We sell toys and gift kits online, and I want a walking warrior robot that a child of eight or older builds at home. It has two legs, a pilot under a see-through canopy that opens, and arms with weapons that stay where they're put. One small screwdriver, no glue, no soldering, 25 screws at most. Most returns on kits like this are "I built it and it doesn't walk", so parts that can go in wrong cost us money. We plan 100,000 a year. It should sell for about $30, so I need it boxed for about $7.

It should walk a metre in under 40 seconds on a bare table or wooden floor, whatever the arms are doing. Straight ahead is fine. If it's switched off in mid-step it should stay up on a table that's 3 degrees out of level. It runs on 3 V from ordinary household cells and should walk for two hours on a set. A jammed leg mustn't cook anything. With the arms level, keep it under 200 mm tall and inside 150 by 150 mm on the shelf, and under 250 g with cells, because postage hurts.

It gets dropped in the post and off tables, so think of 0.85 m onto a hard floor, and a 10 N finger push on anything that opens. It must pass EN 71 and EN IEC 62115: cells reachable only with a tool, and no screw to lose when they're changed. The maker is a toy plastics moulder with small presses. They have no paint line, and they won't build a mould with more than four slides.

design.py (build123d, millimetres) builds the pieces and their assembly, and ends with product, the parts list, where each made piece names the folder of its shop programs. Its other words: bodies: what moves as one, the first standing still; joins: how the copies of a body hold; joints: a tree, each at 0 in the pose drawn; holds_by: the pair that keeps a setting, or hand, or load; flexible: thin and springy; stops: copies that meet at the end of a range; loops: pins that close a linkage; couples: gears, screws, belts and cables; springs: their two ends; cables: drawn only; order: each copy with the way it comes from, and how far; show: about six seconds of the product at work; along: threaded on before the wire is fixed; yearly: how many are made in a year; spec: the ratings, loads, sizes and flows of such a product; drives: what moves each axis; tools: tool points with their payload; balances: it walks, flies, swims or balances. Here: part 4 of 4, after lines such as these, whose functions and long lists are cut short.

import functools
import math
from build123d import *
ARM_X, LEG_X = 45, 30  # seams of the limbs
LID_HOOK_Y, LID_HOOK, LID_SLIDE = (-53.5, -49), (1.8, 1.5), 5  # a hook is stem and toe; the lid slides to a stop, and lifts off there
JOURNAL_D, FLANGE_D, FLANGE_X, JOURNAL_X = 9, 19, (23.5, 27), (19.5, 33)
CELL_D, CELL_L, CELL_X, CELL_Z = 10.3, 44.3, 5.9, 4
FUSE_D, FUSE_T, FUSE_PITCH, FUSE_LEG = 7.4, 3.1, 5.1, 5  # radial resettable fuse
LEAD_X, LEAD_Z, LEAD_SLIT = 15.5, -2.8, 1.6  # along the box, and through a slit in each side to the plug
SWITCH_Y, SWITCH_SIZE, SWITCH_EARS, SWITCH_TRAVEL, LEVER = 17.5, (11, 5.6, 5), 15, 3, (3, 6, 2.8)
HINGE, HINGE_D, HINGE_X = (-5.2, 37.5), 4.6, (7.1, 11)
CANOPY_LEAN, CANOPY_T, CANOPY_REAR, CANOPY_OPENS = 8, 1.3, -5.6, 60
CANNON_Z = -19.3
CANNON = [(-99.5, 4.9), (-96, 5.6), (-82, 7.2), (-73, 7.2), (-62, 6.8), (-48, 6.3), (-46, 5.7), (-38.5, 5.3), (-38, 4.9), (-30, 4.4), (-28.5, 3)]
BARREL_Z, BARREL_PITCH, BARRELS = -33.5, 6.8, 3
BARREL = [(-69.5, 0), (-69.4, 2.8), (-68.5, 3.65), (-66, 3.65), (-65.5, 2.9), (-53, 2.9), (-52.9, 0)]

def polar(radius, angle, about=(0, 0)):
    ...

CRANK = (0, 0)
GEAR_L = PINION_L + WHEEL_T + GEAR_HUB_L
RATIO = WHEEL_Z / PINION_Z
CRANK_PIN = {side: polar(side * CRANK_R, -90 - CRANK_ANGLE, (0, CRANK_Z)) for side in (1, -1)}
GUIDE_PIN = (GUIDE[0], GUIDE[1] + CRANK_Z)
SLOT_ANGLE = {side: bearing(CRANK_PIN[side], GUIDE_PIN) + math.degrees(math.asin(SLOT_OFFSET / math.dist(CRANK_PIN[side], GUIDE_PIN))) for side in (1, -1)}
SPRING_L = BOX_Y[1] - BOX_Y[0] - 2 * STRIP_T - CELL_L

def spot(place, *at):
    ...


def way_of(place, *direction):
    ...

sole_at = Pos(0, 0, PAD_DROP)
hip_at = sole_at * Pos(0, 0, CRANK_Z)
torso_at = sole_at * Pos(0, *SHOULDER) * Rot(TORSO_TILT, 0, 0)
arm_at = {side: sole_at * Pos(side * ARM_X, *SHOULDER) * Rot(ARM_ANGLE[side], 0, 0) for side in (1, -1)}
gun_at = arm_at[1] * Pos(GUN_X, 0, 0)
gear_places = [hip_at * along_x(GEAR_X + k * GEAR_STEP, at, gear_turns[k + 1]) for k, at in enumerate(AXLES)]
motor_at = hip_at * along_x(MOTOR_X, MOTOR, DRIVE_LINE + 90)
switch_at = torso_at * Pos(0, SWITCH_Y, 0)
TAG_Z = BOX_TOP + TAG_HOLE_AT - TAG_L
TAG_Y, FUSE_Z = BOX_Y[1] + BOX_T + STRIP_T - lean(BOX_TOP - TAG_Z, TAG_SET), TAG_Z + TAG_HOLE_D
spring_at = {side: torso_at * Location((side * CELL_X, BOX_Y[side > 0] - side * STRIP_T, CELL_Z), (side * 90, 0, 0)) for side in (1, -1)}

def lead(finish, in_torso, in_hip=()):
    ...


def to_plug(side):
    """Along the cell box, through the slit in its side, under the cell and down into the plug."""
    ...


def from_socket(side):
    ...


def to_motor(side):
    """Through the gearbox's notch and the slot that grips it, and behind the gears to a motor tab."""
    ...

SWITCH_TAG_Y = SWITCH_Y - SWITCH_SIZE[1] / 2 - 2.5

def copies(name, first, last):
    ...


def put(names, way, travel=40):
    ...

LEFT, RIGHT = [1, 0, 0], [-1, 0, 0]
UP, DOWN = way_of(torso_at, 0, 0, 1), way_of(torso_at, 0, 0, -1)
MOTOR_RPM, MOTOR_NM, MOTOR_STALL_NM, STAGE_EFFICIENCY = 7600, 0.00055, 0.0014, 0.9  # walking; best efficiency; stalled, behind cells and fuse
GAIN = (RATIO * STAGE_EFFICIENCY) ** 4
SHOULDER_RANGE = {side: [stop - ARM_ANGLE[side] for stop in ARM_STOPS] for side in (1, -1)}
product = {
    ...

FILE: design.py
    "joints": [
        {"name": "crank", "type": "hinge", "on": "hip", "moves": "crank", "at": spot(hip_at, 0, *CRANK), "axis": LEFT},
        *[{"name": f"gear {k}", "type": "hinge", "on": "hip", "moves": f"gear {k}", "at": spot(place, 0, 0, GEAR_L / 2), "axis": LEFT} for k, place in enumerate(gear_places, 1)],
        {"name": "rotor", "type": "hinge", "on": "hip", "moves": "rotor", "at": spot(motor_at, 0, 0, 0), "axis": LEFT},
        *[{"name": leg, "type": "hinge", "on": "crank", "moves": leg, "at": spot(sole_at, side * LEG_X, *CRANK_PIN[side]), "axis": LEFT} for side, leg in ((1, "left leg"), (-1, "right leg"))],
        {"name": "left shoulder", "type": "hinge", "on": "hip", "moves": "left arm", "at": spot(torso_at, FLANGE_X[1], 0, 0), "axis": LEFT, "range": SHOULDER_RANGE[1], "holds_by": ["Shoulder ring-1", "Shoulder connector-1"]},
        {"name": "right shoulder", "type": "hinge", "on": "hip", "moves": "right arm", "at": spot(torso_at, -FLANGE_X[1], 0, 0), "axis": LEFT, "range": SHOULDER_RANGE[-1], "holds_by": ["Shoulder ring-2", "Shoulder connector-2"]},
        {"name": "canopy", "type": "hinge", "on": "hip", "moves": "canopy", "at": spot(torso_at, 0, *HINGE), "axis": RIGHT, "range": [0, CANOPY_OPENS], "holds_by": ["Hinge pin-1", "Canopy-1"]},
        {"name": "switch", "type": "slide", "on": "hip", "moves": "switch lever", "at": spot(switch_at, 0, 0, 0), "axis": LEFT, "range": [0, SWITCH_TRAVEL], "holds_by": ["Switch lever-1", "Switch-1"]},
    ],
    "stops": [
        *[{"joint": "left shoulder", "at": at, "between": ["Shoulder connector-1", "Torso tray-1"]} for at in SHOULDER_RANGE[1]],
        *[{"joint": "right shoulder", "at": at, "between": ["Shoulder connector-2", "Torso tray-1"]} for at in SHOULDER_RANGE[-1]],
        *[{"joint": "canopy", "at": at, "between": ["Canopy-1", "Cockpit-1"]} for at in (0, CANOPY_OPENS)],
        *[{"joint": "switch", "at": at, "between": ["Switch lever-1", "Switch-1"]} for at in (0, SWITCH_TRAVEL)],
    ],
    "loops": [
        {"between": [leg, "hip"], "type": "slot", "at": spot(sole_at, side * LEG_X, *GUIDE_PIN), "axis": LEFT, "along": [0, *polar(1, SLOT_ANGLE[side])]}
        for side, leg in ((1, "left leg"), (-1, "right leg"))
    ],
    "couples": [
        {"follows": "gear 1", "drive": "crank", "ratio": -RATIO, "between": ["Compound gear-1", "Output gear-1"]},
        {"follows": "gear 2", "drive": "gear 1", "ratio": -RATIO, "between": ["Compound gear-2", "Compound gear-1"]},
        {"follows": "gear 3", "drive": "gear 2", "ratio": -RATIO, "between": ["Compound gear-3", "Compound gear-2"]},
        {"follows": "rotor", "drive": "gear 3", "ratio": -RATIO, "between": ["Pinion-1", "Compound gear-3"]},
    ],
    "drives": [{"joint": "crank", "by": ["Motor-1", "Motor shaft-1"], "rated": round(MOTOR_NM * GAIN, 3), "peak": round(MOTOR_STALL_NM * GAIN, 2), "speed": round(6 * MOTOR_RPM / RATIO**4)}],
    "tools": [
        {"on": "Gun outer-1", "at": spot(gun_at, 0, BARREL[0][0], BARREL_Z), "payload_kg": 0},
        {"on": "Cannon inner-1", "at": spot(arm_at[-1], 0, CANNON[0][0], CANNON_Z), "payload_kg": 0},
    ],
    "springs": [{"copy": f"Cell spring-{k}", "from": ["hip", spot(spring_at[side], 0, 0, 0)], "to": ["hip", spot(spring_at[side], 0, 0, SPRING_L)]} for k, side in ((1, 1), (2, -1))],
    # One rail: 3 V from two AAA cells in series through the bridge contact, 0.15 A walking and 0.63 A stalled.
    # Plus: right end contact, fuse, red lead, plug and socket, red lead, motor.
    # Minus: left end contact, black lead, switch, black lead, plug and socket, black lead, motor.
    # The switch is the only stop. There is no board, driver or sensor; the capacitor lies across the motor's tabs.
    # Nothing is soldered on the toy: the motor comes with capacitor, leads and socket, and its leads are pressed into their slots before
    # the gears go in; contacts, fuse, switch and plug come as one harness, which is laid into the open tray from above.
    "cables": [
        lead("red PVC", [(-CELL_X, TAG_Y + FUSE_LEG / 2 + 0.3, FUSE_Z - FUSE_PITCH), (-CELL_X - 3, TAG_Y + 2.8, 3), (2 - LEAD_X, TAG_Y + 1.5, 1), *to_plug(-1)]),
        lead("black PVC", [(CELL_X, TAG_Y, TAG_Z), (CELL_X - 0.5, TAG_Y + 4, TAG_Z - 1), (0.5, SWITCH_TAG_Y - 5, 1), (0, SWITCH_TAG_Y, 0)]),
        lead("black PVC", [(SWITCH_TRAVEL, SWITCH_TAG_Y, 0), (SWITCH_TRAVEL + 1.5, SWITCH_TAG_Y - 4.5, 0), (LEAD_X - 3, TAG_Y + 3.5, 0), *to_plug(1)]),
        lead("red PVC", from_socket(-1), to_motor(-1)),
        lead("black PVC", from_socket(1), to_motor(1)),
    ],
    "order": [
        {"put": ["Gearbox right-1"]},
        {"group": "motor", "steps": [{"put": ["Motor-1", "Motor shaft-1"]}, put("Capacitor-1", RIGHT, 10), put("Pinion-1", LEFT, 15)]},
        put("@motor", LEFT, 50),
        {"put": copies("Gear pin", 1, 3), "from": LEFT, "travel": 30},
        {"group": "crank shaft", "steps": [{"put": ["Output gear-1"]}, put("Crank shaft-1", LEFT, 50)]},
        put("@crank shaft", LEFT, 50),
        put("Compound gear-1", LEFT),
        put("Compound gear-2", LEFT),
        put("Compound gear-3", LEFT),
        put("Gearbox left-1", LEFT),
        put("Screw-1, Screw-2, Screw-3", LEFT),
        put("Crank disc-1, Guide pin-1", LEFT),
        put("Crank disc-2, Guide pin-2", RIGHT),
        {"group": "front contact", "steps": [{"put": ["Bridge contact-1"]}, put("Cell spring-2", way_of(torso_at, 0, 1, 0), 10)]},
        {"group": "rear contact", "steps": [{"put": ["End contact-1"]}, put("Cell spring-1", way_of(torso_at, 0, -1, 0), 10)]},
        {"group": "fused contact", "steps": [{"put": ["End contact-2"]}, put("Fuse-1", way_of(torso_at, 0, 1, 0), 15)]},
        put("Waist right-1", RIGHT, 60),
        put("Socket-1", LEFT),
        put("Torso tray-1", LEFT, 80),
        put("Waist left-1", LEFT, 60),
        put("Screw-4, Screw-5, Screw-6", LEFT),
        put("@front contact", UP),
        put("@rear contact", UP),
        put("@fused contact", UP),
        put("Switch-1, Switch lever-1", UP),
        put("Plug-1", UP),
        put("Nose lens-1", UP),
        {"group": "left shoulder", "steps": [{"put": ["Shoulder connector-1"]}, put("Shoulder ring-1", RIGHT, 10)]},
        {"group": "right shoulder", "steps": [{"put": ["Shoulder connector-2"]}, put("Shoulder ring-2", LEFT, 10)]},
        put("@left shoulder", UP),
        put("@right shoulder", UP),
        {"group": "shell", "steps": [{"put": ["Torso shell-1"]}, put("Lid insert-1", UP, 15)]},
        put("@shell", UP),
        put("Screw-7", UP),
        put("Screw-8, Screw-9", DOWN),
        {"group": "left leg", "steps": [{"put": ["Left leg outer-1"]}, put("Left foot-1", RIGHT, 60), put("Left leg inner-1", RIGHT, 60), put("Screw-10, Screw-11", RIGHT)]},
        {"group": "right leg", "steps": [{"put": ["Right leg outer-1"]}, put("Right foot-1", LEFT, 60), put("Right leg inner-1", LEFT, 60), put("Screw-12, Screw-13", LEFT)]},
        put("@left leg", LEFT, 80),
        put("Keeper screw-1, Keeper screw-2", LEFT),
        put("Left thigh cover-1", LEFT),
        put("@right leg", RIGHT, 80),
        put("Keeper screw-3, Keeper screw-4", RIGHT),
        put("Right thigh cover-1", RIGHT),
        put("Left arm inner-1", LEFT),
        put("Screw-14", LEFT),
        put("Left arm outer-1", LEFT),
        put("Right arm inner-1", RIGHT),
        put("Screw-15", RIGHT),
        put("Right arm outer-1", RIGHT),
        {"group": "gun", "steps": [{"put": ["Gun inner-1"]}, put("Gun core-1", LEFT, 15), put("Gun outer-1", LEFT, 20)]},
        put("@gun", LEFT),
        {"group": "cannon", "steps": [{"put": ["Cannon outer-1"]}, put("Cannon core-1", LEFT, 15), put("Cannon inner-1", LEFT, 20)]},
        put("@cannon", way_of(arm_at[-1], 0, 0, 1), 20),
        put("Cell-1, Cell-2", UP),
        {"group": "cockpit", "steps": [{"put": ["Cockpit-1"]}, put("Pilot-1", UP), put("Pilot helmet-1", UP), put("Canopy-1", UP), put("Hinge pin-1", LEFT)]},
        {"put": ["@cockpit"], "path": [way_of(torso_at, 0, -LID_SLIDE, 0), way_of(torso_at, 0, 0, 40)]},
        put("Lid screw-1", UP),
    ],
    "show": [
        {"move": {"canopy": 55, "left shoulder": -60, "right shoulder": 30}, "seconds": 1},
        {"move": {"canopy": 0, "left shoulder": -30, "right shoulder": 10}, "seconds": 0.8},
        {"move": {"switch": SWITCH_TRAVEL}, "seconds": 0.2},
        {"move": {"crank": 1080}, "seconds": 4.5, "steady": True},
        {"move": {"switch": 0}, "seconds": 0.2},
    ],
    "spec": {"grams": 180, "volts": 3},
}
